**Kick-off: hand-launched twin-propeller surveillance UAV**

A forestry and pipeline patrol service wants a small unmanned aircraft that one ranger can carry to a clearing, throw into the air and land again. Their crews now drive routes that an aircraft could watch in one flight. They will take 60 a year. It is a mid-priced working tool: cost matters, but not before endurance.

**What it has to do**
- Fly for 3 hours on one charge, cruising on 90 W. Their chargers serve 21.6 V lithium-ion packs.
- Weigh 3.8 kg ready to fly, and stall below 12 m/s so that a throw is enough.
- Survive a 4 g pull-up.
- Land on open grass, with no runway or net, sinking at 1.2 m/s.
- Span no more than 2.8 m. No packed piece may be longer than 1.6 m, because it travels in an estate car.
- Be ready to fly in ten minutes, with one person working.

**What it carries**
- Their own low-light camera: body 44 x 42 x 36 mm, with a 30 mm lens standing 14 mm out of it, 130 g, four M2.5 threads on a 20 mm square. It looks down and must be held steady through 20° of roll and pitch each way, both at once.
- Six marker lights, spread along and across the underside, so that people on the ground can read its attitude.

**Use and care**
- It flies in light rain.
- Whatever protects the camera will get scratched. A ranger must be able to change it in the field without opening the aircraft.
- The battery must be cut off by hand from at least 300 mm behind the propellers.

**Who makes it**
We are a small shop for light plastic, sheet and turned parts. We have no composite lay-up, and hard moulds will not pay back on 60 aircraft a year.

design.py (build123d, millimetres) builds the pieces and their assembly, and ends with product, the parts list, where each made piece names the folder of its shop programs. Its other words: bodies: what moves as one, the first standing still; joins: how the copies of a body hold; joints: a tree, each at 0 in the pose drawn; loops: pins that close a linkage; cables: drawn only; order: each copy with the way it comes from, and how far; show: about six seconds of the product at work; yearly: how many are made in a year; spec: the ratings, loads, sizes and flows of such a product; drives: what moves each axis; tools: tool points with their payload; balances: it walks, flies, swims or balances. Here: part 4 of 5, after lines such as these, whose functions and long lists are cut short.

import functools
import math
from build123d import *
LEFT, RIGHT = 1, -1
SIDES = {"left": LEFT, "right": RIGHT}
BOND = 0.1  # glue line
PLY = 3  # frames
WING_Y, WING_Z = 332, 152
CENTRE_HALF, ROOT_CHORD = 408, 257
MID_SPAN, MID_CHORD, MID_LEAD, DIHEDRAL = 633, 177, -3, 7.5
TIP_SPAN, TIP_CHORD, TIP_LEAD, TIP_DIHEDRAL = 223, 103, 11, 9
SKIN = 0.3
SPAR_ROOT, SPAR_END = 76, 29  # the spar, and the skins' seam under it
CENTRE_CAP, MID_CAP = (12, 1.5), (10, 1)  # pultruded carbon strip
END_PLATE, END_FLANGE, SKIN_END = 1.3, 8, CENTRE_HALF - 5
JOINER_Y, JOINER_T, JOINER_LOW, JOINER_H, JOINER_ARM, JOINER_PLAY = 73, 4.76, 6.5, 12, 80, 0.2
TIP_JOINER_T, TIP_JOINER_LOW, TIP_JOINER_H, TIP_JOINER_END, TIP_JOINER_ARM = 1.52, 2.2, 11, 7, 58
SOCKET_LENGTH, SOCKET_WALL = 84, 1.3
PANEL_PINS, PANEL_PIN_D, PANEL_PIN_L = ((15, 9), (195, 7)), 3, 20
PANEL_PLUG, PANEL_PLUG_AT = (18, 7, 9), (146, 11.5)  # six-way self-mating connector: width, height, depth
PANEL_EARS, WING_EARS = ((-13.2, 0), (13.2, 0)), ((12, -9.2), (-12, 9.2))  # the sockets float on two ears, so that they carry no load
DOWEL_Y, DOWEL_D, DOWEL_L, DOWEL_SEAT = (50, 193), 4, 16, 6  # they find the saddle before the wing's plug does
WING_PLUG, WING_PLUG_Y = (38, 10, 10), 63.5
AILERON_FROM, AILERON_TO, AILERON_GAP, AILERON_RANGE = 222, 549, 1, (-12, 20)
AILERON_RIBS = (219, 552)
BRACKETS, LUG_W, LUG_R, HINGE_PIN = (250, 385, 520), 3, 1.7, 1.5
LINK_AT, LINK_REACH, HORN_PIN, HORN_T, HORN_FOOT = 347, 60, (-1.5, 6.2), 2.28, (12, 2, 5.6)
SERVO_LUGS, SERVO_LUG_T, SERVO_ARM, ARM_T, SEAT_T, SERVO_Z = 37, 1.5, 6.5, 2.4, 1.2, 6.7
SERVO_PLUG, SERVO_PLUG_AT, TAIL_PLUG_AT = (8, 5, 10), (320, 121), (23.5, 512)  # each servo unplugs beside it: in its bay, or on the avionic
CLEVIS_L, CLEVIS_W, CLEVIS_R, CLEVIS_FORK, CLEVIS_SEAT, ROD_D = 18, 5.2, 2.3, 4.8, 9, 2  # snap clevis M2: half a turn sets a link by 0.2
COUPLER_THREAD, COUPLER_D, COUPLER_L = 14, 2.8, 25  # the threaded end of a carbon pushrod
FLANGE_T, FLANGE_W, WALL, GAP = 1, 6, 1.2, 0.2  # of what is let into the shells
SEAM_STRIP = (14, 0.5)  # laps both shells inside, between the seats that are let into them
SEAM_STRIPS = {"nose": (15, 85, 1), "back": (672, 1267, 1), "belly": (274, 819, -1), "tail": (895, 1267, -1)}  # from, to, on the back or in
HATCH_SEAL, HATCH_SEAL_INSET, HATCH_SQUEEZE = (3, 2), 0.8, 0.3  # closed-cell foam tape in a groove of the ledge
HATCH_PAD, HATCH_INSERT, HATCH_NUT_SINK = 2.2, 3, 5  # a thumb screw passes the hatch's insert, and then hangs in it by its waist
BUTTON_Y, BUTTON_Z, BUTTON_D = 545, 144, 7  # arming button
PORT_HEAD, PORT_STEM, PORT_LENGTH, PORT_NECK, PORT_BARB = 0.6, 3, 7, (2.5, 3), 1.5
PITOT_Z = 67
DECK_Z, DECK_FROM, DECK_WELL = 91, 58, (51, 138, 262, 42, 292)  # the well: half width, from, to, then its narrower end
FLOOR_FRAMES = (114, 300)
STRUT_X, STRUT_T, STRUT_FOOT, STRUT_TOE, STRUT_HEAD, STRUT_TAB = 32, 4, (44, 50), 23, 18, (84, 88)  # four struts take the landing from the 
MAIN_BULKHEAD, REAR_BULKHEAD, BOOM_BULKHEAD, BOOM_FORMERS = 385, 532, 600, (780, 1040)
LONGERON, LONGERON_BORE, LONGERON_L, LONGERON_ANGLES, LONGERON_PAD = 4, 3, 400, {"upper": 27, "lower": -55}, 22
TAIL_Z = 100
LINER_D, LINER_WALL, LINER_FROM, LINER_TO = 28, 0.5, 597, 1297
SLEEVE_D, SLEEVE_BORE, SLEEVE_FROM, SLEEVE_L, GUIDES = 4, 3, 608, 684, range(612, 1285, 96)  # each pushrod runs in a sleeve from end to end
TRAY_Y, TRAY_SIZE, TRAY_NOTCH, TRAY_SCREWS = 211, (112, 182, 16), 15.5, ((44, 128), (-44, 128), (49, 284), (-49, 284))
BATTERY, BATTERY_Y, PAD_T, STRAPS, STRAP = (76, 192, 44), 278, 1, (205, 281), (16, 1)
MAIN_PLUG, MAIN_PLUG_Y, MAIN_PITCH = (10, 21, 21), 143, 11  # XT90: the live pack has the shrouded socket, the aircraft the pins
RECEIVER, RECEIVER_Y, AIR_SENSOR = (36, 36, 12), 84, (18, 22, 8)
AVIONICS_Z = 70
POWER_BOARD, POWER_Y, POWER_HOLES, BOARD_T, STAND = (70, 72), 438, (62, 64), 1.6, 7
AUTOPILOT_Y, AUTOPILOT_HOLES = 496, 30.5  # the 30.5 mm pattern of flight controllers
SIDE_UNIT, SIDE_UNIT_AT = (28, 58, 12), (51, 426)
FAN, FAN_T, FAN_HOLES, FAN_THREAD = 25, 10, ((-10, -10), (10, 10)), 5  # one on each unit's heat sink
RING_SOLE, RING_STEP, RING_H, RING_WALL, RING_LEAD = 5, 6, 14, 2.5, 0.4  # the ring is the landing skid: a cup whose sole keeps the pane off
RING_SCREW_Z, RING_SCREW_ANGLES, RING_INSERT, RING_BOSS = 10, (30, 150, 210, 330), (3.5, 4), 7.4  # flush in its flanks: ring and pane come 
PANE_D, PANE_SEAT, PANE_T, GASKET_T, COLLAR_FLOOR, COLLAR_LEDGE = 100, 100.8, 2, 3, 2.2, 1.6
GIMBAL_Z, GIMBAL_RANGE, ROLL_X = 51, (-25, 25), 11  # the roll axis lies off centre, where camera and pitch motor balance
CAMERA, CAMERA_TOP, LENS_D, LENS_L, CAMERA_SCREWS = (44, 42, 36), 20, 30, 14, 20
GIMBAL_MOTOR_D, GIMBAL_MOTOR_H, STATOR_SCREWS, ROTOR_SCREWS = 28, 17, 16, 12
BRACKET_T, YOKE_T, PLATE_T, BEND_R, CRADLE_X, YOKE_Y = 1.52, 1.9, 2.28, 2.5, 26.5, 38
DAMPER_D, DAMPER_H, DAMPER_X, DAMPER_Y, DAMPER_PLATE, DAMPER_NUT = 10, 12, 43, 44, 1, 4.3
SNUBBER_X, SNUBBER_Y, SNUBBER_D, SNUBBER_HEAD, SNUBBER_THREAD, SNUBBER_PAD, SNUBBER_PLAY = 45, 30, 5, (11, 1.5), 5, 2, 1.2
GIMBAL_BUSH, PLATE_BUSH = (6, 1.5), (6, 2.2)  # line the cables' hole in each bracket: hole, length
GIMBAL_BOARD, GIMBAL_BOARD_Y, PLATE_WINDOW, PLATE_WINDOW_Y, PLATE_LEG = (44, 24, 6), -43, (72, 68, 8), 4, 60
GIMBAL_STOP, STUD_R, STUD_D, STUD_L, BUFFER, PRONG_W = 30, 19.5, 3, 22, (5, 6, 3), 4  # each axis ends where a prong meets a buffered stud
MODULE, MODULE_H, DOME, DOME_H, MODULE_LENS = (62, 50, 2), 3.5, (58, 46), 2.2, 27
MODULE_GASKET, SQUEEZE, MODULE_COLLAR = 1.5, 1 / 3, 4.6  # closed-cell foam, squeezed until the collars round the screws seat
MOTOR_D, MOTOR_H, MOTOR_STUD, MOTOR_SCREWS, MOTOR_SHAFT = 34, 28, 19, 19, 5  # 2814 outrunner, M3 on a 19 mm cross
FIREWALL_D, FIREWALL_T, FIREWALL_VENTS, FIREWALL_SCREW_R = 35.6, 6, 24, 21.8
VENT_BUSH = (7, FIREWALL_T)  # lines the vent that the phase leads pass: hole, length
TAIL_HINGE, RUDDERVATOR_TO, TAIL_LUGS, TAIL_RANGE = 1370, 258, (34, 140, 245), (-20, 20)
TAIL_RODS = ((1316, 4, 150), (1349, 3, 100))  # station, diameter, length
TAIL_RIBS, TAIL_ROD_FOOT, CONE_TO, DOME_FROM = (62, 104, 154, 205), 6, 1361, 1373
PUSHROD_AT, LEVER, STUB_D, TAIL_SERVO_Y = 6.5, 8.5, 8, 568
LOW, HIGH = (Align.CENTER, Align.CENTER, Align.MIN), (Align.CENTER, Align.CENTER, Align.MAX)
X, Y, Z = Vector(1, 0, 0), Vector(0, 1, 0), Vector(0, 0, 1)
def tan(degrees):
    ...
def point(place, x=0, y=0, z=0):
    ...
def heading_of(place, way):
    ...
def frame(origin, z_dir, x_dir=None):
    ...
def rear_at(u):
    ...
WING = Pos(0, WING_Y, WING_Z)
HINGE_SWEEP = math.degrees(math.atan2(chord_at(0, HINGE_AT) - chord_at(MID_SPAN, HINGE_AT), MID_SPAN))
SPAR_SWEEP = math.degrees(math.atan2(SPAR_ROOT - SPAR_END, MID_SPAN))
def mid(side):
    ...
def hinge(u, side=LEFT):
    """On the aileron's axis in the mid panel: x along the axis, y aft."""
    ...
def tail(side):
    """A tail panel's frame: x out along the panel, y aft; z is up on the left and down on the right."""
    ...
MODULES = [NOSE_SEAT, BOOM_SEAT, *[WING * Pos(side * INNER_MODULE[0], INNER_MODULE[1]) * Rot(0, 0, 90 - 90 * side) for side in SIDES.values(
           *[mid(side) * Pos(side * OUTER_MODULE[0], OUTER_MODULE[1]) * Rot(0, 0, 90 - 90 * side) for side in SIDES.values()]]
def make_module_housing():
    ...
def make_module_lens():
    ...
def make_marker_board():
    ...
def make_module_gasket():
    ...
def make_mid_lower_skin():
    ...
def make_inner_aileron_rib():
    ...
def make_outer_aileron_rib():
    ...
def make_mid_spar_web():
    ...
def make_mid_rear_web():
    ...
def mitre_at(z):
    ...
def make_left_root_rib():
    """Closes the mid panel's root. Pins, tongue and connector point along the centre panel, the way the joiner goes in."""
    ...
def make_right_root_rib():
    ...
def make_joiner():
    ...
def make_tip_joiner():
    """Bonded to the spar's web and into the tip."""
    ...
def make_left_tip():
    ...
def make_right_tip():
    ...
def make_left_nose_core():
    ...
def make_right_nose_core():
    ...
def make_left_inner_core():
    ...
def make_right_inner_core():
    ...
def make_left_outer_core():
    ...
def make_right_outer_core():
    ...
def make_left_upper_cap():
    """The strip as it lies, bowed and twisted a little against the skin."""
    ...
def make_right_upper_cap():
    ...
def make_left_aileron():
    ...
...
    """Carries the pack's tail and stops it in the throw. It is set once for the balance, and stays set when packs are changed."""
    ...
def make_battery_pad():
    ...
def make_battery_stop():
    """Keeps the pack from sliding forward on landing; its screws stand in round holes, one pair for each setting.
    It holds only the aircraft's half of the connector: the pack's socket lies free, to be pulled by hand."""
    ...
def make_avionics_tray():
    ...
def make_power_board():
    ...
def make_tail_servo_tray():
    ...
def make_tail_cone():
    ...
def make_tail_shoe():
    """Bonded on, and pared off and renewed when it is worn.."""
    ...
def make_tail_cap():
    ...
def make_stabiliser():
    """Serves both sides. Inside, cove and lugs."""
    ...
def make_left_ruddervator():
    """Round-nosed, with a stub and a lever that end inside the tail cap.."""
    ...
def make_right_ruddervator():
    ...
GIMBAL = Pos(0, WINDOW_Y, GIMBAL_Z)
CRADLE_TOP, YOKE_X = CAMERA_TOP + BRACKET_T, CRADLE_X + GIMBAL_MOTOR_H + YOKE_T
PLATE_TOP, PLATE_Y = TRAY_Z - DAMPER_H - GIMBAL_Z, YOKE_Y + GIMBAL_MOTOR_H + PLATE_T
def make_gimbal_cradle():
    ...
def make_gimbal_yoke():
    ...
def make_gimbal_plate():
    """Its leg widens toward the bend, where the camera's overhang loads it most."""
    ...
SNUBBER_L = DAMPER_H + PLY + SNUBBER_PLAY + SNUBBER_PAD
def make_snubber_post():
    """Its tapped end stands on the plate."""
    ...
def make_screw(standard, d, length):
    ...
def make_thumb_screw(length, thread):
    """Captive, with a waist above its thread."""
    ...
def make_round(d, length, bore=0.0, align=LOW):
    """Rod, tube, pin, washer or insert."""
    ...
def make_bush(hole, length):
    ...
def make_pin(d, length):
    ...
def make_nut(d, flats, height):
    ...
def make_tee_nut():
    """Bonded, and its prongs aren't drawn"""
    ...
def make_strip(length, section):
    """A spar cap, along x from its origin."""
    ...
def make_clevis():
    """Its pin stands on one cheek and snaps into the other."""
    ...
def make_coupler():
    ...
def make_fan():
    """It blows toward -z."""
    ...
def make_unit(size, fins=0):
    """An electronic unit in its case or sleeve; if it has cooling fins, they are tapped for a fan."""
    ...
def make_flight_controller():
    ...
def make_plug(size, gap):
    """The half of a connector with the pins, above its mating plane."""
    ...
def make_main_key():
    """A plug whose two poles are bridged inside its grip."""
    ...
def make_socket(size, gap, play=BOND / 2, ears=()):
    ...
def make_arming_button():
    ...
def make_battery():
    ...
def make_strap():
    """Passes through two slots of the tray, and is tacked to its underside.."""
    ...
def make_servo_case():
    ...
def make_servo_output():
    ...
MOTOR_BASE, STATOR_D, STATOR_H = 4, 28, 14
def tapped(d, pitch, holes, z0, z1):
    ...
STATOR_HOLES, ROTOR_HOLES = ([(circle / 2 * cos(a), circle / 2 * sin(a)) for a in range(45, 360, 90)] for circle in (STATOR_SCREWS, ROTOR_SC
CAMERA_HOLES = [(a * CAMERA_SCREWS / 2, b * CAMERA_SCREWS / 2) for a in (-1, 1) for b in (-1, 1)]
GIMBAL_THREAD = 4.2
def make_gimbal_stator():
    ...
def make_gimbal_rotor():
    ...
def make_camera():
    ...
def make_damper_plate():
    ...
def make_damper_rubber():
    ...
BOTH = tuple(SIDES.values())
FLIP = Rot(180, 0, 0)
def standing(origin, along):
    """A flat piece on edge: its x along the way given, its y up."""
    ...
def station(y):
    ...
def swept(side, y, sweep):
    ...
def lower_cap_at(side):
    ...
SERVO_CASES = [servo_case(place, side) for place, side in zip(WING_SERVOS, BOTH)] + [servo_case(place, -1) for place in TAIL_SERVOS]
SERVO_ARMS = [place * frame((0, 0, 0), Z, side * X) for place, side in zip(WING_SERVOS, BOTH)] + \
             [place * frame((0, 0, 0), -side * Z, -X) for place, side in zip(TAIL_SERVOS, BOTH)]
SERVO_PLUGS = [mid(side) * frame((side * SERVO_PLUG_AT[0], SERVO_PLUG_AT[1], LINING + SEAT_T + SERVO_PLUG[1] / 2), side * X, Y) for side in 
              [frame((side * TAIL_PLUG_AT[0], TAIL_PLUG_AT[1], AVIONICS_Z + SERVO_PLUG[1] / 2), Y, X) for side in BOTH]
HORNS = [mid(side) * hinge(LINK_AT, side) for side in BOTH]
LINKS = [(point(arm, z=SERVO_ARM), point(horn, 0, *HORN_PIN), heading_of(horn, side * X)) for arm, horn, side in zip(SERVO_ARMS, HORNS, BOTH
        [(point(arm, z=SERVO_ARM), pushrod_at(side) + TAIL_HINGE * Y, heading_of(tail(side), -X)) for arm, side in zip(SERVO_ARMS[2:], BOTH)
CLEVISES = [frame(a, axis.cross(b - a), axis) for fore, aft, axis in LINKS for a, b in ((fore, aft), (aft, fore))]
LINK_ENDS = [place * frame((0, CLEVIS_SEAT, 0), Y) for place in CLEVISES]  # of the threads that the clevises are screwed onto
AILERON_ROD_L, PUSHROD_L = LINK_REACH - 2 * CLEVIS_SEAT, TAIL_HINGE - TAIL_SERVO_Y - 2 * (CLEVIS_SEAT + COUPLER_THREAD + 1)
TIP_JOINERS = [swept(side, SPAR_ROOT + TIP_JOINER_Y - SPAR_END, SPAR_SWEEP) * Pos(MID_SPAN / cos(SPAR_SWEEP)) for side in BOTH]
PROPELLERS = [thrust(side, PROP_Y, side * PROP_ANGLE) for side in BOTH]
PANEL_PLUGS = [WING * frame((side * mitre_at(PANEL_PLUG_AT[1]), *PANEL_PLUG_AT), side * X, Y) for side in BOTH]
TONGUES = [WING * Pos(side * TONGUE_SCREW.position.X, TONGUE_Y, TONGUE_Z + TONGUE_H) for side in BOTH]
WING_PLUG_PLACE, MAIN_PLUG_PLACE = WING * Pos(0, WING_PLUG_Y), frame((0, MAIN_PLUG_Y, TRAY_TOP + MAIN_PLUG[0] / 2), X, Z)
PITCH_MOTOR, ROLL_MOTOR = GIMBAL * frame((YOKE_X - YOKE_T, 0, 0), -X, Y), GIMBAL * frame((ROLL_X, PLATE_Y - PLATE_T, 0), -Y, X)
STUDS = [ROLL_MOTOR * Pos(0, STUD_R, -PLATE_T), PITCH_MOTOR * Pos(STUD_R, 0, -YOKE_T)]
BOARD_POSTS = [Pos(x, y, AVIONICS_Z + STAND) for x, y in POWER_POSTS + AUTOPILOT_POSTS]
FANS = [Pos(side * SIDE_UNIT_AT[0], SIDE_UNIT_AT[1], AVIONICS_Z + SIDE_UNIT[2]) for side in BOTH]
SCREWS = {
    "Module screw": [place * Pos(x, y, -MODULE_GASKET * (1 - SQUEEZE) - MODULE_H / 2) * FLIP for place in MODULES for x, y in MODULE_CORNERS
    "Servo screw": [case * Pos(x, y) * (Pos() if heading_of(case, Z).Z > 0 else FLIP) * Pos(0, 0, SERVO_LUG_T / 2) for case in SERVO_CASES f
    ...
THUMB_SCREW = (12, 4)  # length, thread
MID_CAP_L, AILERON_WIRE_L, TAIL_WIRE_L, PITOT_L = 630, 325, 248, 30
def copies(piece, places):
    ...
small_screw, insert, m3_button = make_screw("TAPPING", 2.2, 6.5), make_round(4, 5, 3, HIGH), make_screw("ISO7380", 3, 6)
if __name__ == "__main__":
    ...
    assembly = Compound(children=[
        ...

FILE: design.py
        *copies(make_mid_lower_skin(), [mid(side) * frame((0, 0, SKIN / 2), side * Z, side * X) for side in BOTH]),  # Mid lower skin
        *copies(make_strip(MID_CAP_L, MID_CAP), [lower_cap_at(side) for side in BOTH]),  # Mid lower cap
        mid(LEFT) * make_left_upper_cap(),  # Left upper cap-1
        mid(RIGHT) * make_right_upper_cap(),  # Right upper cap-1
        *copies(make_mid_spar_web(), [swept(side, SPAR_ROOT, SPAR_SWEEP) for side in BOTH]),  # Mid spar web
        *copies(make_mid_rear_web(), [swept(side, rear_at(0), HINGE_SWEEP) for side in BOTH]),  # Mid rear web
        *copies(make_inner_aileron_rib(), [mid(side) * standing((side * AILERON_RIBS[0], 0, 0), Y) for side in BOTH]),  # Inner aileron rib
        *copies(make_outer_aileron_rib(), [mid(side) * standing((side * AILERON_RIBS[1], 0, 0), Y) for side in BOTH]),  # Outer aileron rib
        mid(LEFT) * make_left_nose_core(),  # Left nose core-1
        mid(RIGHT) * make_right_nose_core(),  # Right nose core-1
        mid(LEFT) * make_left_inner_core(),  # Left inner core-1
        mid(RIGHT) * make_right_inner_core(),  # Right inner core-1
        mid(LEFT) * make_left_outer_core(),  # Left outer core-1
        mid(RIGHT) * make_right_outer_core(),  # Right outer core-1
        mid(LEFT) * make_left_root_rib(),  # Left root rib-1
        mid(RIGHT) * make_right_root_rib(),  # Right root rib-1
        *copies(make_joiner(), [WING * standing((side * CENTRE_HALF, JOINER_Y, 0), side * X) for side in BOTH]),  # Joiner
        *copies(make_pin(PANEL_PIN_D, PANEL_PIN_L), [WING * frame((side * (mitre_at(z) - PANEL_PIN_L / 2), y, z), side * X) for side in BOTH for y, z in PANEL_PINS]),  # Panel pin
        *copies(insert, TONGUES),  # Tongue insert
        *copies(make_plug(PANEL_PLUG, 1), PANEL_PLUGS),  # Panel plug
        mid(LEFT) * Pos(MID_SPAN) * make_left_tip(),  # Left tip-1
        mid(RIGHT) * Pos(-MID_SPAN) * make_right_tip(),  # Right tip-1
        *copies(make_tip_joiner(), TIP_JOINERS),  # Tip joiner
        mid(LEFT) * make_left_aileron(),  # Left aileron-1
        mid(RIGHT) * make_right_aileron(),  # Right aileron-1
        *copies(make_hinge_bracket(), [mid(side) * hinge(u, side) for side in BOTH for u in BRACKETS]),  # Hinge bracket
        *copies(make_round(HINGE_PIN, AILERON_WIRE_L), [mid(side) * hinge(AILERON_FROM + 2, side) * frame((0, 0, 0), side * X) for side in BOTH]),  # Aileron hinge rod
        *copies(make_aileron_horn(), [place * standing((0, 0, 0), Y) for place in HORNS]),  # Aileron horn
        mid(LEFT) * make_left_servo_frame(),  # Left servo frame-1
        mid(RIGHT) * make_right_servo_frame(),  # Right servo frame-1
        mid(LEFT) * make_left_servo_cover(),  # Left servo cover-1
        mid(RIGHT) * make_right_servo_cover(),  # Right servo cover-1
        *copies(make_servo_case(), SERVO_CASES),  # Servo case
        *copies(make_servo_output(), SERVO_ARMS),  # Servo output
        *copies(make_socket(SERVO_PLUG, 0, 0), SERVO_PLUGS),  # Servo socket
        *copies(make_plug(SERVO_PLUG, 0), SERVO_PLUGS),  # Servo plug
        *copies(make_clevis(), CLEVISES),  # Clevis
        *copies(make_nut(ROD_D, 4, 1.6), [place * Pos(0, 0, CLEVIS_L - CLEVIS_SEAT) for place in LINK_ENDS]),  # Clevis nut
        *copies(make_round(ROD_D, AILERON_ROD_L, align=HIGH), [place * FLIP for place in LINK_ENDS[0:4:2]]),  # Aileron link rod
        *copies(make_coupler(), LINK_ENDS[4:]),  # Rod coupler
        *copies(make_round(ROD_D, PUSHROD_L), [place * Pos(0, 0, COUPLER_THREAD + 1) for place in LINK_ENDS[4::2]]),  # Tail pushrod
        *copies(make_round(SLEEVE_D, SLEEVE_L, SLEEVE_BORE), [frame(at + SLEEVE_FROM * Y, Y) for at in SLEEVES]),  # Rod sleeve
        Pos() * make_left_shell(),  # Left shell-1
        Pos() * make_right_shell(),  # Right shell-1
        Pos() * make_seam_strip(*SEAM_STRIPS["nose"]),  # Nose strip-1
        Pos() * make_seam_strip(*SEAM_STRIPS["back"]),  # Back strip-1
        Pos() * make_seam_strip(*SEAM_STRIPS["belly"]),  # Belly strip-1
        Pos() * make_seam_strip(*SEAM_STRIPS["tail"]),  # Tail strip-1
        Pos() * make_nose_cap(),  # Nose cap-1
        frame((0, 0, PITOT_Z), Y) * make_round(PORT_STEM, PITOT_L, 2),  # Pitot tube-1
        *copies(make_static_port(), [place * Pos(0, 0, BOND) for place in PORTS]),  # Static port
        Pos() * make_hatch(),  # Hatch-1
        Pos() * make_coaming(),  # Coaming-1
        Pos() * make_hatch_seal(),  # Hatch seal-1
        *copies(make_round(4, HATCH_INSERT, 3, HIGH), SCREWS["Thumb screw"]),  # Hatch insert
        *copies(insert, [place * Pos(0, 0, -HATCH_NUT_SINK) for place in HATCH_PLACES]),  # Coaming insert
        Pos() * make_key_seat(),  # Key seat-1
        KEY * make_socket(MAIN_PLUG, 0, 0),  # Key socket-1
        KEY * make_main_key(),  # Main key-1
        Pos() * make_saddle(),  # Saddle-1
        *copies(make_round(5, 8, 4, HIGH), [Pos(x, y, WING_Z) for x, y in BOLTS]),  # Saddle insert
        WING_PLUG_PLACE * make_socket(WING_PLUG, GAP, ears=WING_EARS),  # Wing socket-1
        BUTTON * make_arming_button(),  # Arming button-1
        BUTTON * Pos(0, 0, -WALL - 2) * make_nut(BUTTON_D, 10, 2),  # Button nut-1
        Pos() * make_window_collar(),  # Window collar-1
        *copies(make_round(*RING_INSERT, 2.5, HIGH), [place * Pos(0, 0, -RING_GRIP) for place in SCREWS["Window screw, nylon patch"]]),  # Collar insert
        WINDOW * make_window_ring(),  # Window ring-1
        WINDOW * Pos(0, 0, RING_SOLE) * make_window_pane(),  # Window pane-1
        WINDOW * Pos(0, 0, RING_SOLE + PANE_T) * make_window_gasket(),  # Window gasket-1
        Pos() * make_nose_seat(),  # Nose seat-1
        Pos() * make_boom_seat(),  # Boom seat-1
        *copies(make_module_housing(), MODULES),  # Module housing
        *copies(make_module_lens(), [place * Pos(0, 0, -MODULE_GASKET * (1 - SQUEEZE) - MODULE_H - DOME_H) for place in MODULES]),  # Module lens
        *copies(make_marker_board(), [place * Pos(0, 0, -MODULE_GASKET * (1 - SQUEEZE)) * FLIP for place in MODULES]),  # Marker board
        *copies(make_module_gasket(), [place * Pos(0, 0, -MODULE_GASKET) for place in MODULES]),  # Module gasket
        Pos(0, 0, DECK_Z + PLY / 2) * make_deck(),  # Deck-1
        *copies(make_tee_nut(), [*[Pos(x, y, DECK_Z) for x, y in TRAY_SCREWS], *[Pos(x, y, TRAY_Z) for x, y in STOP_SCREWS], *[Pos(x, y, DECK_Z) for x, y in REST_SCREWS]]),  # Tee nut
        station(FLOOR_FRAMES[0]) * make_front_floor_frame(),  # Front floor frame-1
        station(FLOOR_FRAMES[1]) * make_rear_floor_frame(),  # Rear floor frame-1
        *copies(make_front_strut(), [standing((side * STRUT_X, 0, 0), Y) for side in BOTH]),  # Front strut
        *copies(make_rear_strut(), [standing((side * STRUT_X, 0, 0), Y) for side in BOTH]),  # Rear strut
        station(MAIN_BULKHEAD) * make_main_bulkhead(),  # Main bulkhead-1
        station(REAR_BULKHEAD) * make_rear_bulkhead(),  # Rear bulkhead-1
        station(BOOM_BULKHEAD) * make_boom_bulkhead(),  # Boom bulkhead-1
        station(BOOM_FORMERS[0]) * make_front_former(),  # Front former-1
        station(BOOM_FORMERS[1]) * make_rear_former(),  # Rear former-1
        frame((0, LINER_FROM, TAIL_Z), Y) * make_round(LINER_D, LINER_TO - LINER_FROM, LINER_D - 2 * LINER_WALL),  # Boom liner-1
        Pos() * make_longeron(LONGERON_ANGLES["upper"], LEFT),  # Left upper longeron-1
        Pos() * make_longeron(LONGERON_ANGLES["upper"], RIGHT),  # Right upper longeron-1
        Pos() * make_longeron(LONGERON_ANGLES["lower"], LEFT),  # Left lower longeron-1
        Pos() * make_longeron(LONGERON_ANGLES["lower"], RIGHT),  # Right lower longeron-1
        *copies(make_rod_guide(), [Pos(0, 0, TAIL_Z) * station(y) for y in GUIDES]),  # Rod guide
        Plane.YZ * make_keel(),  # Keel-1
        Pos() * make_tail_servo_tray(),  # Tail servo tray-1
        Pos() * make_avionics_tray(),  # Avionics tray-1
        *copies(insert, BOARD_POSTS),  # Board insert
        Pos(0, POWER_Y, AVIONICS_Z + STAND) * make_power_board(),  # Power board-1
        Pos(0, AUTOPILOT_Y, AVIONICS_Z + STAND) * make_flight_controller(),  # Flight controller-1
        Pos(*SIDE_UNIT_AT, AVIONICS_Z) * make_unit(SIDE_UNIT, 6),  # Data radio-1
        Pos(-SIDE_UNIT_AT[0], SIDE_UNIT_AT[1], AVIONICS_Z) * make_unit(SIDE_UNIT, 5),  # Companion computer-1
        *copies(make_fan(), FANS),  # Fan
        Pos(0, RECEIVER_Y, TRAY_Z) * make_unit(RECEIVER),  # Satellite receiver-1
        Pos(0, RECEIVER_Y, DECK_Z) * FLIP * make_unit(AIR_SENSOR),  # Airspeed sensor-1
        MAIN_PLUG_PLACE * make_socket(MAIN_PLUG, 0, 0),  # Battery socket-1
        MAIN_PLUG_PLACE * make_plug(MAIN_PLUG, 0),  # Battery plug-1
        Pos(0, 0, TRAY_Z + PLY / 2) * make_battery_tray(),  # Battery tray-1
        Pos(0, 0, TRAY_Z + PLY) * make_battery_pad(),  # Battery pad-1
        Pos(0, 0, TRAY_TOP) * make_battery_stop(),  # Battery stop-1
        Pos(0, 0, TRAY_Z) * make_battery_rest(),  # Battery rest-1
        Pos(0, BATTERY_Y, BATTERY_Z) * make_battery(),  # Battery-1
        *copies(make_strap(), [Pos(0, y, BATTERY_Z) for y in STRAPS]),  # Battery strap
        *copies(make_damper_plate(), [Pos(x, y, TRAY_Z) * end for end in (Pos(0, 0, -DAMPER_H), FLIP) for x, y in DAMPERS]),  # Damper plate
        *copies(make_damper_rubber(), [Pos(x, y, TRAY_Z - DAMPER_H) for x, y in DAMPERS]),  # Damper rubber
        *copies(make_snubber_post(), [Pos(x, y, TRAY_Z - DAMPER_H) * FLIP for x, y in SNUBBERS]),  # Snubber post
        *copies(make_round(SNUBBER_HEAD[0], SNUBBER_PAD, SNUBBER_D), [Pos(x, y, TRAY_TOP + SNUBBER_PLAY) for x, y in SNUBBERS]),  # Snubber pad
        GIMBAL * frame((0, PLATE_Y, PLATE_TOP), -Z, -X) * make_gimbal_plate(),  # Gimbal plate-1
        GIMBAL * Pos(0, GIMBAL_BOARD_Y, PLATE_TOP) * make_unit(GIMBAL_BOARD),  # Gimbal controller-1
        *copies(make_gimbal_stator(), [ROLL_MOTOR, PITCH_MOTOR]),  # Gimbal stator
        *copies(make_gimbal_rotor(), [ROLL_MOTOR, PITCH_MOTOR]),  # Gimbal rotor
        GIMBAL * frame((YOKE_X, YOKE_Y, 0), -X, Z) * make_gimbal_yoke(),  # Gimbal yoke-1
        GIMBAL * frame((CRADLE_X, 0, CRADLE_TOP), -Z, Y) * make_gimbal_cradle(),  # Gimbal cradle-1
        *copies(make_bush(*GIMBAL_BUSH), SCREWS["Gimbal bush"]),  # Gimbal bush
        *copies(make_bush(*PLATE_BUSH), SCREWS["Plate bush"]),  # Plate bush
        *copies(make_round(STUD_D, STUD_L), STUDS),  # Stop stud
        *copies(make_round(*BUFFER), [place * Pos(0, 0, STUD_L - BUFFER[1]) for place in STUDS]),  # Stop buffer
        GIMBAL * make_camera(),  # Camera-1
        Pos() * make_tail_cone(),  # Tail cone-1
        Pos() * make_tail_shoe(),  # Tail shoe-1
        Pos() * make_tail_cap(),  # Tail cap-1
        *copies(make_round(*TAIL_RODS[0][1:]), [tail(side) * frame((TAIL_ROD_FOOT, TAIL_RODS[0][0], 0), X) for side in BOTH]),  # Tail spar rod
        *copies(make_round(*TAIL_RODS[1][1:]), [tail(side) * frame((TAIL_ROD_FOOT, TAIL_RODS[1][0], 0), X) for side in BOTH]),  # Tail rear rod
        *copies(make_stabiliser(), [tail(side) for side in BOTH]),  # Stabiliser
        tail(LEFT) * make_left_ruddervator(),  # Left ruddervator-1
        tail(RIGHT) * make_right_ruddervator(),  # Right ruddervator-1
        *copies(make_round(HINGE_PIN, TAIL_WIRE_L), [tail(side) * frame((TAIL_ROD_FOOT, TAIL_HINGE, 0), X) for side in BOTH]),  # Tail hinge rod

        *copies(make_screw("TAPPING", 2.2, 8), SCREWS["Module screw"]),  # Module screw
        *copies(small_screw, SCREWS["Servo screw"]),  # Servo screw
        *copies(small_screw, SCREWS["Cover screw"]),  # Cover screw
        *copies(small_screw, SCREWS["Cap screw"]),  # Cap screw
        *copies(small_screw, SCREWS["Lid screw"]),  # Lid screw
        *copies(small_screw, SCREWS["Socket screw"]),  # Socket screw
        *copies(make_screw("ISO7380", 2.5, 14), SCREWS["Fan screw, thread lock"]),  # Fan screw, thread lock
        *copies(m3_button, SCREWS["Rest screw, nylon patch"]),  # Rest screw, nylon patch
        *copies(make_screw("ISO4762", 3, 8), SCREWS["Tongue screw"]),  # Tongue screw
        *copies(make_screw("ISO4762", 4, 16), SCREWS["Wing screw"]),  # Wing screw
        *copies(make_screw("ISO4762", 3, 10), SCREWS["Motor screw, thread lock"]),  # Motor screw, thread lock
        *copies(make_screw("ISO10642", 2.5, 8), SCREWS["Firewall screw, thread lock"]),  # Firewall screw, thread lock
        *copies(make_screw("ISO4762", 2, 8), SCREWS["Spinner screw, thread lock"]),  # Spinner screw, thread lock
        *copies(make_screw("ISO10642", 2.5, 6), SCREWS["Window screw, nylon patch"]),  # Window screw, nylon patch
        *copies(m3_button, SCREWS["Board screw, thread lock"]),  # Board screw, thread lock
        *copies(make_screw("ISO7380", 3, 8), SCREWS["Tray screw, thread lock"]),  # Tray screw, thread lock
        *copies(make_thumb_screw(*THUMB_SCREW), SCREWS["Thumb screw"]),  # Thumb screw
        *copies(m3_button, SCREWS["Stop screw, nylon patch"]),  # Stop screw, nylon patch
        *copies(m3_button, SCREWS["Upper damper screw, thread lock"]),  # Upper damper screw, thread lock
        *copies(m3_button, SCREWS["Lower damper screw, thread lock"]),  # Lower damper screw, thread lock
        *copies(m3_button, SCREWS["Snubber screw, thread lock"]),  # Snubber screw, thread lock
        *copies(make_screw("ISO7380", 2.5, 5), SCREWS["Gimbal screw, thread lock"]),  # Gimbal screw, thread lock
    ])


# ---------------------------------------------------------------- the product

TEAL, DARK, PALE, BARE = "#2aa5a8 paint", "#16181c paint", "#e2e2e2 paint", "white plastic"
STRIP_NAMES = [f"{name.title()} strip" for name in SEAM_STRIPS]
CARBON, CARBON_DENSITY = "carbon fibre composite", 1.55e-3


def listed(vector):
    return [round(v, 4) for v in vector]


def some(name, *numbers):
    return [f"{name}-{k}" for k in numbers]


def span(name, first, count):
    return some(name, *range(first, first + count))


def made(material, finish, *names, **more):
    return {name: {"folder": name.lower().replace(" ", "_"), "material": material, "finish": finish, **more} for name in names}


def handed(*names):
    return [f"{hand} {name}" for name in names for hand in ("Left", "Right")]


def bought(what, material, finish, grams, **more):
    return {"bought": what, "material": material, "finish": finish, "grams": round(grams, 1), **more}


def carbon_rod(d, length, bore=0):
    what = f"carbon tube {d} x {bore:g} x {length}" if bore else f"pultruded carbon rod {d} x {length}"
    return bought(what, CARBON, "black plastic", CARBON_DENSITY * length * math.pi * (d**2 - bore**2) / 4)


def carbon_strip(section, length, **more):
    return bought(f"pultruded carbon strip {section[0]} x {section[1]} x {length}", CARBON, "black plastic", CARBON_DENSITY * length * section[0] * section[1], **more)


def male(d, pitch, z0, z1):
    return [{"male": True, "d": d, "pitch": pitch, "from": [0, 0, z0], "to": [0, 0, z1]}]


MOTOR = "brushless outrunner motor 2814, 500 KV, 22 V 300 W, M5 shaft with hexagon socket"
SERVO = "digital wing servo 30 x 30 x 10, 6 V, metal gears, ball bearings, 0.5 N m, 0.8 A, with 6.5 mm arm"
GIMBAL_MOTOR = "brushless gimbal motor 2208, 12 V, 0.06 N m, hollow shaft, with magnetic encoder"
DAMPER = "silicone gel vibration mount 10 x 12 M3, two tapped holes, 3 N/mm"  # the gimbal rides at 32 Hz, a third of the propellers' cruising speed
FAN_THREADS = tapped(2.5, 0.45, FAN_HOLES, SIDE_UNIT[2], SIDE_UNIT[2] - FAN_THREAD)

PIECES = {
    **made("ASA", TEAL, "Centre skin", *handed("mid skin"), flexible=True),  # sprung open at the trailing edge to go over the cores
    **made("ASA", TEAL, "Centre lower skin", "Mid lower skin", *handed("shell")),
    **made("plywood", "plywood", "Centre spar web", "Mid spar web", "Mid rear web", "Inner aileron rib", "Outer aileron rib", "Deck", "Front floor frame", "Rear floor frame",
           "Front strut", "Rear strut", "Main bulkhead", "Rear bulkhead", "Keel", "Boom bulkhead", "Front former", "Rear former", "Rod guide", "Battery tray"),
    **made("PA12", TEAL, *handed("end rib", "root rib", "tip", "aileron", "servo cover", "ruddervator"), "Nose cap", "Hatch", "Saddle", "Tail cone", "Tail cap",
           "Tail shoe", "Stabiliser", "Hinge bracket", "Key seat"),
    **made("PA12", PALE, "Nacelle", "Nacelle lid", "Spinner"),
    **made("PA12", DARK, "Nacelle shoe", "Antenna fairing", "Module housing", "Nose seat", "Boom seat"),
    **made("PA12", "#4a4868 paint", "Window collar"),
    **made("PA12", BARE, "Root frame", *handed("servo frame"), "Coaming", "Battery stop", "Battery rest", "Avionics tray", "Tail servo tray"),
    **made("aluminium 7075-T6", "anodised aluminium", "Joiner", "Tip joiner"),
    **made("aluminium 6061-T6", "aluminium", "Aileron horn"),
    **made("aluminium 6061-T6", "anodised aluminium", "Firewall", "Backplate", "Static port", "Snubber post"),
    **made("acetal (POM)", "#2a2740 plastic", "Window ring"),
    **made("aluminium 5052-H32", "black anodised aluminium", "Gimbal plate", "Gimbal yoke", "Gimbal cradle"),
    **made("PC", "#f00808 plastic", "Window pane"),
    **made("acrylic", "#b4d22a plastic", "Module lens"),
    **made("foam", "black foam", "Window gasket", "Module gasket"),  # closed-cell EPDM
    **made("rubber NR", "black rubber", "Battery pad"),
    **made("FR4", "green plastic", "Power board", "Marker board"),
    "Centre spar cap": carbon_strip(CENTRE_CAP, 2 * SKIN_END),
    "Mid lower cap": carbon_strip(MID_CAP, MID_CAP_L),
    **{name: carbon_strip(MID_CAP, MID_CAP_L, flexible=True) for name in handed("upper cap")},
    # The cores come ready cut from a foam cutter: the shop has neither a hot wire nor so light a foam
    **{name: bought("wing core, extruded polystyrene 30 kg/m3, hot-wire cut", "XPS", "#9fc4dc plastic", grams)
       for names, grams in ((["Centre nose core"], 29), (["Centre rear core"], 58), (handed("nose core"), 14), (handed("inner core"), 19), (handed("outer core"), 11))
       for name in names},
    **{name: bought(f"ABS strip {SEAM_STRIP[0]} x {SEAM_STRIP[1]} x {y1 - y0}", "ABS", BARE, 1.05e-3 * math.prod(SEAM_STRIP) * (y1 - y0), flexible=True)
       for name, (y0, y1, _) in zip(STRIP_NAMES, SEAM_STRIPS.values())},
    "Hatch seal": bought(f"self-adhesive closed-cell EPDM foam tape {HATCH_SEAL[0]} x {HATCH_SEAL[1]}, cut to length", "foam", "black foam", 0.6),
    "Boom liner": carbon_rod(LINER_D, LINER_TO - LINER_FROM, LINER_D - 2 * LINER_WALL),
    **{name: bought(f"pultruded square carbon tube {LONGERON} x {LONGERON} x {LONGERON_L}, bore {LONGERON_BORE}", CARBON, "black plastic",
                    CARBON_DENSITY * LONGERON_L * (LONGERON**2 - math.pi * LONGERON_BORE**2 / 4)) for name in handed("upper longeron", "lower longeron")},
    "Tail spar rod": carbon_rod(*TAIL_RODS[0][1:]),
    "Tail rear rod": carbon_rod(*TAIL_RODS[1][1:]),
    "Tail hinge rod": carbon_rod(HINGE_PIN, TAIL_WIRE_L),
    "Aileron hinge rod": carbon_rod(HINGE_PIN, AILERON_WIRE_L),
    "Tail pushrod": carbon_rod(ROD_D, PUSHROD_L),
    "Rod sleeve": bought(f"nylon pushrod sleeve {SLEEVE_D} x {SLEEVE_BORE} x {SLEEVE_L}", "PA6", BARE, 4.3),
    "Rod coupler": bought(f"threaded coupler M2 for a {ROD_D} mm rod, {COUPLER_L} long", "brass C360", "brass", 0.6, threads=male(ROD_D, 0.4, 0, COUPLER_THREAD)),
    "Clevis": bought(f"nylon snap clevis M2 x {CLEVIS_L}, with {ROD_D} mm pin", "PA6", BARE, 0.3, flexible=True,
                     threads=[{"male": False, "d": ROD_D, "pitch": 0.4, "from": [0, CLEVIS_L, 0], "to": [0, CLEVIS_FORK, 0]}]),
    "Pitot tube": bought(f"brass tube {PORT_STEM} x 2 x {PITOT_L}", "brass C260", "brass", 1),
    "Motor base": bought(MOTOR, "aluminium 6061-T6", "black anodised aluminium", 14, threads=tapped(3, 0.5, MOTOR_HOLES, 0, MOTOR_BASE)),
    "Motor windings": bought(MOTOR, "copper", "copper", 42),
    "Motor bell": bought(MOTOR, "steel C45", "black anodised aluminium", 32, threads=male(MOTOR_SHAFT, 0.8, MOTOR_H + 9, MOTOR_H + MOTOR_STUD)),
    "Motor controller": bought("brushless motor controller 30 A, 6S, sensorless, with brake, supply socket and bullet plugs for the motor", "FR4", "black plastic", 11),
    "Controller plug": bought("keyed three-way connector MR30, 30 A, plug", "PA6", "yellow plastic", 1.5),
    "Left propeller": bought("propeller 250 x 152 (10 x 6), two blades, 5 mm bore, clockwise from ahead", "PA6-GF30", "#dcdcdc plastic", 13),
    "Right propeller": bought("propeller 250 x 152 (10 x 6), two blades, 5 mm bore, anticlockwise from ahead", "PA6-GF30", "#dcdcdc plastic", 13),
    "Servo case": bought(SERVO, "aluminium 6061-T6", "black anodised aluminium", 19),
    "Servo output": bought(SERVO, "aluminium 7075-T6", "aluminium", 1.5),
    **{f"Servo {half}": bought(f"keyed three-way servo connector 3 A, latching, {half}", "PA6", "black plastic", 0.4) for half in ("plug", "socket")},
    "Gimbal stator": bought(GIMBAL_MOTOR, "aluminium 6061-T6", "black anodised aluminium", 23, threads=tapped(2.5, 0.45, STATOR_HOLES, 0, GIMBAL_THREAD)),
    "Gimbal rotor": bought(GIMBAL_MOTOR, "aluminium 6061-T6", "black anodised aluminium", 16,
                           threads=tapped(2.5, 0.45, ROTOR_HOLES, GIMBAL_MOTOR_H, GIMBAL_MOTOR_H - GIMBAL_THREAD)),
    "Gimbal controller": bought("two-axis gimbal controller 12 V, two 1.5 A bridges, encoder inputs", "FR4", "black plastic", 9),
    "Camera": bought("low-light block camera 12 V 3 W, with lens and inertial sensor", "aluminium 6061-T6", "black anodised aluminium", 130,
                     threads=tapped(2.5, 0.45, CAMERA_HOLES, CAMERA_TOP, CAMERA_TOP - GIMBAL_THREAD)),
    "Damper plate": bought(DAMPER, "mild steel S235", "zinc steel", 0.9, threads=tapped(3, 0.5, [(0, 0)], 0, DAMPER_NUT)),
    "Damper rubber": bought(DAMPER, "silicone", "black rubber", 0.8),
    "Snubber pad": bought(f"silicone washer {SNUBBER_HEAD[0]} x {SNUBBER_D} x {SNUBBER_PAD}, 30 Shore A", "silicone", "black rubber", 0.2),
    "Stop buffer": bought(f"silicone sleeve {BUFFER[0]} x {BUFFER[2]} x {BUFFER[1]}", "silicone", "black rubber", 0.1),
    **{name: bought(f"flanged nylon cable bush {hole} x {hole - 1} x {length}", "PA6", "black plastic", 0.1)
       for name, (hole, length) in {"Gimbal bush": GIMBAL_BUSH, "Plate bush": PLATE_BUSH, "Vent bush": VENT_BUSH}.items()},
    "Battery": bought("lithium-ion battery pack 6S3P 21.6 V 15 Ah, with protection board, 40 A fuse and thermistor", "PVC", "#28508c plastic", 1300),
    "Battery strap": bought("hook-and-loop strap 16 x 300", "fabric", "black fabric", 4, flexible=True),
    "Battery plug": bought("anti-spark connector XT90-S, 90 A, plug", "PA6", "yellow plastic", 8),
    **{name: bought("anti-spark connector XT90-S, 90 A, socket", "PA6", "yellow plastic", 7) for name in ("Battery socket", "Key socket")},
    "Main key": bought("anti-spark loop key XT90-S, 90 A, poles bridged, with pull grip", "PA6", "red plastic", 11),
    "Wing plug": bought("keyed mixed connector, 4 x 20 A, 12 signals, 2 coaxial, plug", "PBT-GF30", "black plastic", 8),
    "Wing socket": bought("keyed mixed connector, 4 x 20 A, 12 signals, 2 coaxial, float-mount socket", "PBT-GF30", "black plastic", 8),
    "Panel plug": bought("keyed six-way wing connector 5 A, plug", "PBT-GF30", "green plastic", 2),
    "Panel socket": bought("keyed six-way wing connector 5 A, float-mount socket", "PBT-GF30", "green plastic", 2),
    "Flight controller": bought("flight controller 5 V 2 W, 30.5 mm pattern, with inertial and pressure sensors", "FR4", "black plastic", 11),
    "Companion computer": bought("companion computer 5 V 4 W, with video encoder and heat sink", "aluminium 6061-T6", "aluminium", 30, threads=FAN_THREADS),
    "Data radio": bought("data and video radio 12 V 4 W, two antenna ports, with heat sink", "aluminium 6061-T6", "black anodised aluminium", 26, threads=FAN_THREADS),
    "Fan": bought(f"axial fan {FAN} x {FAN} x {FAN_T}, 5 V 0.4 W, 4 m3/h", "PBT-GF30", "black plastic", 7),
    "Satellite receiver": bought("satellite receiver with compass 5 V 0.3 W", "ABS", "black plastic", 16),
    "Airspeed sensor": bought("differential pressure sensor 5 V, two hose barbs", "ABS", "black plastic", 4),
    "Antenna": bought("self-adhesive flexible antenna 2.4 GHz, 34 x 16", "PET", "black plastic", 1, flexible=True),
    "Arming button": bought("push button M7, momentary, 1 A", "brass C360", "black plastic", 3, threads=male(BUTTON_D, 0.75, 0, -8)),
    "Button nut": bought(f"thin nut M{BUTTON_D} x 0.75", "brass C360", "nickel", 0.8, threads=tapped(BUTTON_D, 0.75, [(0, 0)], 0, 2)),
    "Tee nut": bought("tee nut M3 x 3.6, steel", "mild steel S235", "zinc steel", 0.6, threads=tapped(3, 0.5, [(0, 0)], -0.8, PLY - GAP)),
    "Thumb screw": bought(f"captive knurled thumb screw M3 x {THUMB_SCREW[0]}, low, head 12 x 2.5", "stainless steel 303", "stainless steel", 2.7,
                          threads=male(3, 0.5, THUMB_SCREW[1] - THUMB_SCREW[0], -THUMB_SCREW[0])),
    **{name: {"bought": standard} for standard, names in {
        "TAPPING 2.2x8": ["Module screw"], "TAPPING 2.2x6.5": ["Servo screw", "Cover screw", "Cap screw", "Lid screw", "Socket screw"], "ISO4762 M3x8": ["Tongue screw"],
        "ISO4762 M4x16": ["Wing screw"], "ISO4762 M3x10": ["Motor screw, thread lock"], "ISO10642 M2.5x8": ["Firewall screw, thread lock"],
        "ISO4762 M2x8": ["Spinner screw, thread lock"], "ISO10642 M2.5x6": ["Window screw, nylon patch"], "ISO7380 M2.5x14": ["Fan screw, thread lock"],
        "ISO7380 M3x6": ["Board screw, thread lock", "Upper damper screw, thread lock", "Lower damper screw, thread lock", "Snubber screw, thread lock",
                         "Rest screw, nylon patch", "Stop screw, nylon patch"],
        "ISO7380 M3x8": ["Tray screw, thread lock"], "ISO7380 M2.5x5": ["Gimbal screw, thread lock"], "INSERT M3x5": ["Tongue insert", "Coaming insert", "Board insert"],
        f"INSERT M3x{HATCH_INSERT}": ["Hatch insert"], "INSERT M4x8": ["Saddle insert"], "ISO2338 3x20": ["Panel pin"], f"ISO2338 {DOWEL_D}x{DOWEL_L}": ["Wing dowel"],
        f"ROD M2x{AILERON_ROD_L}": ["Aileron link rod"], f"STUD M3x{STUD_L}": ["Stop stud"], "ISO7089 M5": ["Propeller washer"], "NYLON M2.5": ["Socket washer"],
        f"INSERT M2.5x{RING_INSERT[1]}": ["Collar insert"], "ISO7040 M5": ["Propeller nut"], "ISO4032 M2": ["Clevis nut"]}.items()
       for name in names},
}
PIECES["Module screw"]["finish"] = PIECES["Window screw, nylon patch"]["finish"] = "blackened steel"
PIECES["Firewall screw, thread lock"]["finish"] = PALE  # flush, and painted like the nacelle
PIECES["Firewall"]["threads"] = [{"male": False, "d": 2.5, "pitch": 0.45, "from": listed(point(place, z=FIREWALL_D / 2 - FIREWALL_SCREW_R)),
                                  "to": listed(point(place, z=FIREWALL_D / 2 - FIREWALL_SCREW_R - 4.7))} for place in FIREWALL_SCREWS]
PIECES["Snubber post"]["threads"] = tapped(3, 0.5, [(0, 0)], 0, -SNUBBER_THREAD)

BODIES, JOINS, JOINTS, LOOPS, DRIVES, ORDER = {"airframe": []}, [], [], [], [], []


def join(how, first, *others):
    # glue: epoxy; solvent cement in the pod's seams; foam tape under the electronic units; an adhesive back on antennas, pads, seal and window gasket
    # press: the brass inserts are knurled and melted in; connectors are plugged by hand, and held by their sprung contacts
    JOINS.extend([first, other, how] for other in others)


def turning(name, on, copies, at, axis, **more):
    BODIES[name] = copies
    JOINTS.append({"name": name, "type": "hinge", "on": on, "moves": name, "at": listed(at), "axis": listed(axis.normalized()), **more})


def put(names, way=None, travel=40, **more):
    step = {"put": [names] if isinstance(names, str) else names, **more}
    return step if way is None else {**step, "from": listed(Vector(way).normalized()), "travel": travel}


def along(names, *moves):
    return put(names, path=[listed(move) for move in moves])


def screw_in(name, first, count):
    """Screws that lie parallel, each along its own axis."""
    return put(span(name, first, count), heading_of(SCREWS[name][first - 1], Z), 18)


def group(name, *steps):
    ORDER.append({"group": name, "steps": list(steps)})
    return f"@{name}"


def control_link(n, surface, rods):
    """The servo's arm, the link, and the pin that closes the loop on the surface."""
    fore, aft, axis = LINKS[n - 1]
    turning(f"{surface} arm", "airframe", [f"Servo output-{n}"], SERVO_ARMS[n - 1].position, axis)
    turning(f"{surface} link", f"{surface} arm", [*rods, *span("Clevis", 2 * n - 1, 2), *span("Clevis nut", 2 * n - 1, 2)], fore, axis)
    LOOPS.append({"between": [f"{surface} link", surface], "at": listed(aft), "axis": listed(axis)})
    lever = (HORN_PIN[1] if n < 3 else LEVER) / SERVO_ARM
    DRIVES.append({"joint": surface, "by": [f"Servo case-{n}", f"Servo output-{n}"], "rated": round(0.2 * lever, 2), "peak": round(0.5 * lever, 2), "speed": round(400 / lever)})


def floating_socket(name, n, way):
    return [put(name, way), put(span("Socket washer", 2 * n - 1, 2), way, 18), screw_in("Socket screw", 2 * n - 1, 2)]


def servo_plug(n, *away):
    return along(f"Servo plug-{n}", (SERVO_PLUG[2] / 2 + 0.5) * heading_of(SERVO_PLUGS[n - 1], Z), *away)


def build_module(n):
    up = heading_of(MODULES[n - 1], Z)
    join("glue", f"Module housing-{n}", f"Module lens-{n}")
    module = group(f"module {n}", put(f"Module housing-{n}"), put(f"Module lens-{n}", -up), put(f"Marker board-{n}", up), put(f"Module gasket-{n}", up))
    return [put(module, -up), screw_in("Module screw", 4 * n - 3, 4)]


def build_nacelle(n, hand, side):
    turning(f"{hand} propeller", "airframe", [*[f"{name}-{n}" for name in ("Motor bell", "Backplate", "Propeller washer", "Propeller nut", "Spinner")],
                                             f"{hand.title()} propeller-1", *span("Spinner screw, thread lock", 2 * n - 1, 2)], PROPELLERS[n - 1].position, side * Y)
    DRIVES.append({"joint": f"{hand} propeller", "by": [f"Motor windings-{n}", f"Motor bell-{n}"], "rated": 0.2, "peak": 0.3, "speed": 60000})
    join("glue", f"Nacelle-{n}", "Centre skin-1", f"Nacelle shoe-{n}", f"Motor controller-{n}")
    join("glue", "Centre skin-1", f"Nacelle shoe-{n}", f"Antenna-{n}", f"Antenna fairing-{n}")
    join("glue", f"Firewall-{n}", f"Vent bush-{n}")
    join("press", f"Motor controller-{n}", f"Controller plug-{n}")
    motor = group(f"{hand} motor", put(f"Firewall-{n}"), put(f"Vent bush-{n}", Y), put([f"Motor {part}-{n}" for part in ("base", "windings", "bell")], -Y),
                  screw_in("Motor screw, thread lock", 4 * n - 3, 4))
    nacelle = group(f"{hand} nacelle", put(f"Nacelle-{n}"), put(f"Nacelle shoe-{n}", X, 60))
    # The nacelle goes on empty; the leads' ends are then drawn up out of the core through its open lid, sealed in with silicone, and get their plug
    return [put(nacelle, -Y, 90), put(motor, -Y, 60), *[screw_in("Firewall screw, thread lock", k, 1) for k in range(4 * n - 3, 4 * n + 1)], put(f"Motor controller-{n}", Z),
            along(f"Controller plug-{n}", 6 * Y, 40 * Z), put(f"Nacelle lid-{n}", Z), screw_in("Lid screw", 2 * n - 1, 2)]


def build_centre_panel():
    cores, caps, web = ["Centre nose core-1", "Centre rear core-1"], some("Centre spar cap", 1, 2), "Centre spar web-1"
    root, ends, dowels = "Root frame-1", ["Left end rib-1", "Right end rib-1"], some("Wing dowel", 1, 2)
    for member in ["Centre skin-1", "Centre lower skin-1", *caps]:
        join("glue", member, root, *ends)
    join("glue", web, root, *caps)
    join("glue", "Centre skin-1", "Centre lower skin-1", *cores, *caps)
    join("glue", "Centre lower skin-1", cores[1], caps[0])
    join("glue", root, "Wing plug-1", *cores, *dowels)
    # The ready harness goes into the bare frame: its sockets are threaded end-on through the web's slot, the ribs' windows and their mounts.
    # The cores are then set down over it, grooves below
    harness = [put("Wing plug-1", -Z), *[step for n, side in enumerate(BOTH, 1) for step in floating_socket(f"Panel socket-{n}", n, side * X)]]
    nacelles = [step for n, (hand, side) in enumerate(SIDES.items(), 1) for step in build_nacelle(n, hand, side)]
    return group("centre panel", put(caps[0]), put(root, Z), put(web, Z), put(caps[1], Z), *[put(end, side * X, SOCKET_LENGTH + 10) for end, side in zip(ends, BOTH)],
                 *harness, put(cores, Z), put("Centre skin-1", -Y, ROOT_CHORD + 10), put("Centre lower skin-1", -Z), put(dowels, -Z), put(some("Antenna", 1, 2), Z),
                 put(some("Antenna fairing", 1, 2), Z), *nacelles)


def build_outer_panel(n, hand, side):
    skin, root, tip, aileron, carrier, cover, upper_cap, *cores = (f"{hand.title()} {name}-1" for name in (
        "mid skin", "root rib", "tip", "aileron", "servo frame", "servo cover", "upper cap", "nose core", "inner core", "outer core"))
    lower, lower_cap, spar, rear, blade, horn, wire, link_rod, *ribs = (f"{name}-{n}" for name in (
        "Mid lower skin", "Mid lower cap", "Mid spar web", "Mid rear web", "Tip joiner", "Aileron horn", "Aileron hinge rod", "Aileron link rod", "Inner aileron rib",
        "Outer aileron rib"))
    brackets, pins = span("Hinge bracket", 3 * n - 2, 3), span("Panel pin", 2 * n - 1, 2)
    up, out, aft = heading_of(mid(side), Z), heading_of(TIP_JOINERS[n - 1], X), heading_of(HORNS[n - 1], Y)
    fore_pin, aft_pin, axis = LINKS[n - 1]
    turning(f"{hand} aileron", "airframe", [aileron, horn, wire], HORNS[n - 1].position, side * axis, range=list(AILERON_RANGE))
    control_link(n, f"{hand} aileron", [link_rod])
    join("glue", skin, lower, upper_cap, cores[0])
    for member in (skin, lower):
        join("glue", member, root, tip, rear, carrier, lower_cap, *ribs, *cores[1:])
    join("glue", spar, lower_cap, upper_cap, blade)
    join("glue", tip, blade)
    join("glue", root, lower_cap, upper_cap, f"Joiner-{n}", *pins, f"Panel plug-{n}")
    join("press", root, f"Tongue insert-{n}")
    join("glue", rear, *brackets, *ribs, *cores[1:])
    join("glue", carrier, *cores[1:], f"Servo socket-{n}")
    join("press", f"Servo socket-{n}", f"Servo plug-{n}")
    join("glue", aileron, horn, wire)
    wing_tip = group(f"{hand} tip", put(tip), put(blade, heading_of(TIP_JOINERS[n - 1], (-1, -tan(TIP_DIHEDRAL - 1), 0)), TIP_JOINER_ARM + 10))
    ahead = fore_pin - aft_pin
    link = group(f"{hand} aileron link", put(link_rod), put(f"Clevis nut-{2 * n - 1}", ahead), put(f"Clevis-{2 * n - 1}", ahead), put(f"Clevis nut-{2 * n}", -ahead),
                 put(f"Clevis-{2 * n}", -ahead), put(horn, -ahead))
    surface = group(f"{hand} aileron", put(aileron), put(brackets, -aft), put(wire, axis, AILERON_WIRE_L + 10), put(link, -aft))
    # The panel's harness lies in the cores' grooves; its servo socket is threaded through the bay's wall before the skins go on
    return group(f"{hand} outer panel", put(lower_cap), put(root, up), put(spar, up), put(upper_cap, up), put(wing_tip, out, 80), put(cores, up), put(carrier, up), put(rear, up),
                 put(ribs, up), put(f"Panel plug-{n}", -side * X), put(f"Servo socket-{n}", up), put(skin, -Y, ROOT_CHORD + 10), put(lower, -up),
                 put([f"Servo case-{n}", f"Servo output-{n}"], up), screw_in("Servo screw", 2 * n - 1, 2), servo_plug(n, 40 * up), along(surface, 6 * aft, 130 * Y), put(cover, up),
                 screw_in("Cover screw", 4 * n - 3, 4), put(f"Joiner-{n}", heading_of(mid(side), -side * X), JOINER_ARM + 10), put(pins, -side * X), put(f"Tongue insert-{n}", Z))


def build_boom():
    """Liner, pushrods and tail are put together on the bench, where both ends of every sleeve are in sight."""
    formers, guides, sleeves = ["Boom bulkhead-1", "Front former-1", "Rear former-1"], span("Rod guide", 1, len(GUIDES)), some("Rod sleeve", 1, 2)
    join("glue", "Boom liner-1", *formers, *guides, "Boom seat-1", "Tail cone-1")
    for sleeve in sleeves:
        join("glue", sleeve, *guides)
    ladder = group("rod sleeves", put(guides), *[put(sleeve, at - TAIL_Z * Z) for sleeve, at in zip(sleeves, SLEEVES)])
    join("glue", "Tail cone-1", "Tail shoe-1")
    panels, pushrods = [put("Tail cone-1"), put("Tail shoe-1", -Z)], []
    for n, (hand, side) in enumerate(SIDES.items(), 1):
        out, surface = heading_of(tail(side), X), f"{hand.title()} ruddervator-1"
        rods, fixed, wire = [f"Tail spar rod-{n}", f"Tail rear rod-{n}"], f"Stabiliser-{n}", f"Tail hinge rod-{n}"
        pushrod, couplers, clevises, nuts = f"Tail pushrod-{n}", span("Rod coupler", 2 * n - 1, 2), span("Clevis", 2 * n + 3, 2), span("Clevis nut", 2 * n + 3, 2)
        turning(f"{hand} ruddervator", "airframe", [surface, wire], point(tail(side), TAIL_LUGS[1], TAIL_HINGE), side * out, range=list(TAIL_RANGE))
        control_link(n + 2, f"{hand} ruddervator", [pushrod, *couplers])
        join("glue", "Tail cone-1", fixed, *rods)
        join("glue", fixed, *rods)
        join("glue", surface, wire)
        join("glue", pushrod, *couplers)
        panel = group(f"{hand} tail panel", put(fixed), put(surface, Y), put(wire, -out, TAIL_WIRE_L + 10))
        panels += [put(rods, out), put(panel, out, 160)]
        link = group(f"{hand} pushrod", put(pushrod), put(couplers[0], -Y), put(couplers[1], Y), put(nuts[1], Y), put(clevises[1], Y))
        pushrods += [along(link, SLEEVES[n - 1] - pushrod_at(side) - 8 * Y, (SLEEVE_L + 90) * Y), put(nuts[0], -Y), put(clevises[0], -Y)]
    return group("boom", put("Boom liner-1"), put(ladder, Y, SLEEVE_L + 20), put(formers[2], Y, 300), put(formers[1], -Y, 200), put(formers[0], -Y), put("Boom seat-1", -Z),
                 *pushrods, put(group("tail", *panels), Y, 120))


def build_pod_frame():
    frames, struts = ["Front floor frame-1", "Rear floor frame-1"], [some("Front strut", 1, 2), some("Rear strut", 1, 2)]
    bulkheads, units = ["Main bulkhead-1", "Rear bulkhead-1"], ["Data radio-1", "Companion computer-1"]
    nuts = some("Tee nut", 1, 2, 3, 4, 7, 8)
    join("glue", "Deck-1", *frames, *struts[0], *struts[1], bulkheads[0], *nuts, "Satellite receiver-1", "Airspeed sensor-1")
    for floor, pair in zip(frames, struts):
        join("glue", floor, *pair)
        join("glue", "Window collar-1", *pair)
    join("press", "Window collar-1", *span("Collar insert", 1, 4))
    join("glue", "Avionics tray-1", *bulkheads, *units, *some("Servo socket", 3, 4))
    join("press", "Avionics tray-1", *span("Board insert", 1, 8))
    join("glue", "Saddle-1", *bulkheads)
    join("press", "Saddle-1", *span("Saddle insert", 1, 4))
    join("glue", "Keel-1", frames[1], *bulkheads, "Belly strip-1")
    join("glue", "Tail servo tray-1", bulkheads[1], "Boom bulkhead-1")
    for shell in ("Left shell-1", "Right shell-1"):
        join("glue", shell, "Deck-1", "Saddle-1", *frames, *bulkheads, "Boom bulkhead-1", "Front former-1", "Rear former-1", "Tail cone-1", "Coaming-1", "Window collar-1",
             "Nose seat-1", "Boom seat-1", "Key seat-1", "Nose cap-1", *[f"{name}-1" for name in STRIP_NAMES])
    longerons = []
    for hand, side in SIDES.items():
        for level, angle in LONGERON_ANGLES.items():
            name = f"{hand.title()} {level} longeron-1"
            join("glue", name, f"{hand.title()} shell-1", *bulkheads, "Boom bulkhead-1", "Front former-1")
            longerons.append(put(name, heading_of(on_longeron(BOOM_BULKHEAD, angle, side), X)))
    avionics = group("avionics", put("Avionics tray-1"), put(span("Board insert", 1, 8), Z), put(["Power board-1", "Flight controller-1", *units], Z),
                     screw_in("Board screw, thread lock", 1, 8), put([*some("Fan", 1, 2), *some("Servo socket", 3, 4)], Z), screw_in("Fan screw, thread lock", 1, 4))
    saddle = group("saddle", put("Saddle-1"), put(span("Saddle insert", 1, 4), Z), *floating_socket("Wing socket-1", 3, Z), put("Arming button-1", -X), put("Button nut-1", X, 15))
    steps, plugs = [put("Tail servo tray-1")], []
    for n, side in enumerate(BOTH, 3):
        join("press", f"Servo socket-{n}", f"Servo plug-{n}")
        plugs.append(servo_plug(n, 25 * Z, side * 80 * X))
        steps += [put([f"Servo case-{n}", f"Servo output-{n}"], heading_of(tail(side), side * Z), 14), screw_in("Servo screw", 2 * n - 1, 2)]
    servos = group("tail servos", *steps)
    collar = group("window collar", put("Window collar-1"), *[put(f"Collar insert-{n}", heading_of(place, Z), 15) for n, place in enumerate(RING_SCREWS, 1)])
    return group("pod frame", put("Deck-1"), put([*frames, *nuts, "Airspeed sensor-1"], -Z), put(struts[0], Y, 10), put(struts[1], -Y, 10), put(collar, -Z),
                 put(["Battery rest-1", "Satellite receiver-1"], Z), screw_in("Rest screw, nylon patch", 1, 2), put(bulkheads[0], Y), put(avionics, Y), put(bulkheads[1], Y),
                 put("Keel-1", -Z), put(saddle, Z), put(servos, Y), put(build_boom(), Y, 60), *plugs, *longerons)


def build_gimbal():
    screws, bushes = "Gimbal screw, thread lock", [*span("Gimbal bush", 1, 3), "Plate bush-1"]
    turning("camera roll", "airframe", ["Gimbal rotor-1", "Gimbal yoke-1", "Gimbal stator-2", *span(screws, 5, 8), *bushes[1:3], "Stop stud-2", "Stop buffer-2"],
            ROLL_MOTOR.position, Y, range=list(GIMBAL_RANGE))
    turning("camera pitch", "camera roll", ["Gimbal rotor-2", "Gimbal cradle-1", "Camera-1", *span(screws, 1, 4), *span(screws, 17, 4), bushes[0]], GIMBAL.position, X,
            range=list(GIMBAL_RANGE))
    for n, name in enumerate(("camera roll", "camera pitch"), 1):
        DRIVES.append({"joint": name, "by": [f"Gimbal stator-{n}", f"Gimbal rotor-{n}"], "rated": 0.03, "peak": 0.06, "speed": 90})
    join("glue", "Gimbal cradle-1", bushes[0])
    join("glue", "Gimbal yoke-1", *bushes[1:3])
    join("glue", "Gimbal plate-1", bushes[3], "Gimbal controller-1")
    nuts, straps = some("Tee nut", 5, 6), some("Battery strap", 1, 2)
    join("glue", "Battery tray-1", "Battery pad-1", *nuts, *straps)
    # The straps are threaded through the bare tray and tacked under it; their ends lie open until the pack is in
    tray = group("battery tray", put("Battery tray-1"), put(nuts, -Z), put("Battery pad-1", Z), put(straps, in_place="threaded"))
    brackets, snubbers = [], []
    for n in range(1, 5):
        join("glue", f"Snubber post-{n}", f"Snubber pad-{n}")
        snubbers.append(group(f"snubber {n}", put(f"Snubber post-{n}"), put(f"Snubber pad-{n}", -Z, SNUBBER_L + 5)))
    for n, name in enumerate(("Gimbal plate-1", "Gimbal yoke-1"), 1):
        way = heading_of(STUDS[n - 1], Z)
        join("press", name, f"Stop stud-{n}")  # self-clinching; its serrated head isn't drawn
        join("glue", f"Stop stud-{n}", f"Stop buffer-{n}")
        brackets.append(group(f"{name[:-2].lower()} with its stop", put(name), put(f"Stop stud-{n}", -way), put(f"Stop buffer-{n}", way, 10)))
    mount = group("gimbal mount", put(brackets[0]), *[put([*some("Damper plate", k, k + 4), f"Damper rubber-{k}"], Z) for k in range(1, 5)],
                  screw_in("Lower damper screw, thread lock", 1, 4), put("Gimbal controller-1", Z), put(tray, Z), screw_in("Upper damper screw, thread lock", 1, 4),
                  put(snubbers, Z), screw_in("Snubber screw, thread lock", 1, 4))
    lined = [put(bush, heading_of(place, Z), 8) for bush, place in zip(bushes, SCREWS["Gimbal bush"] + SCREWS["Plate bush"])]
    return group("gimbal", put("Gimbal cradle-1"), put(["Gimbal stator-2", "Gimbal rotor-2"], X), screw_in(screws, 1, 4), put(brackets[1], X), screw_in(screws, 5, 4),
                 put(["Gimbal stator-1", "Gimbal rotor-1"], Y), screw_in(screws, 9, 4), *lined[:3], put("Camera-1", -Z, 60), screw_in(screws, 17, 4), put(mount, Y, 140),
                 screw_in(screws, 13, 4), lined[3])
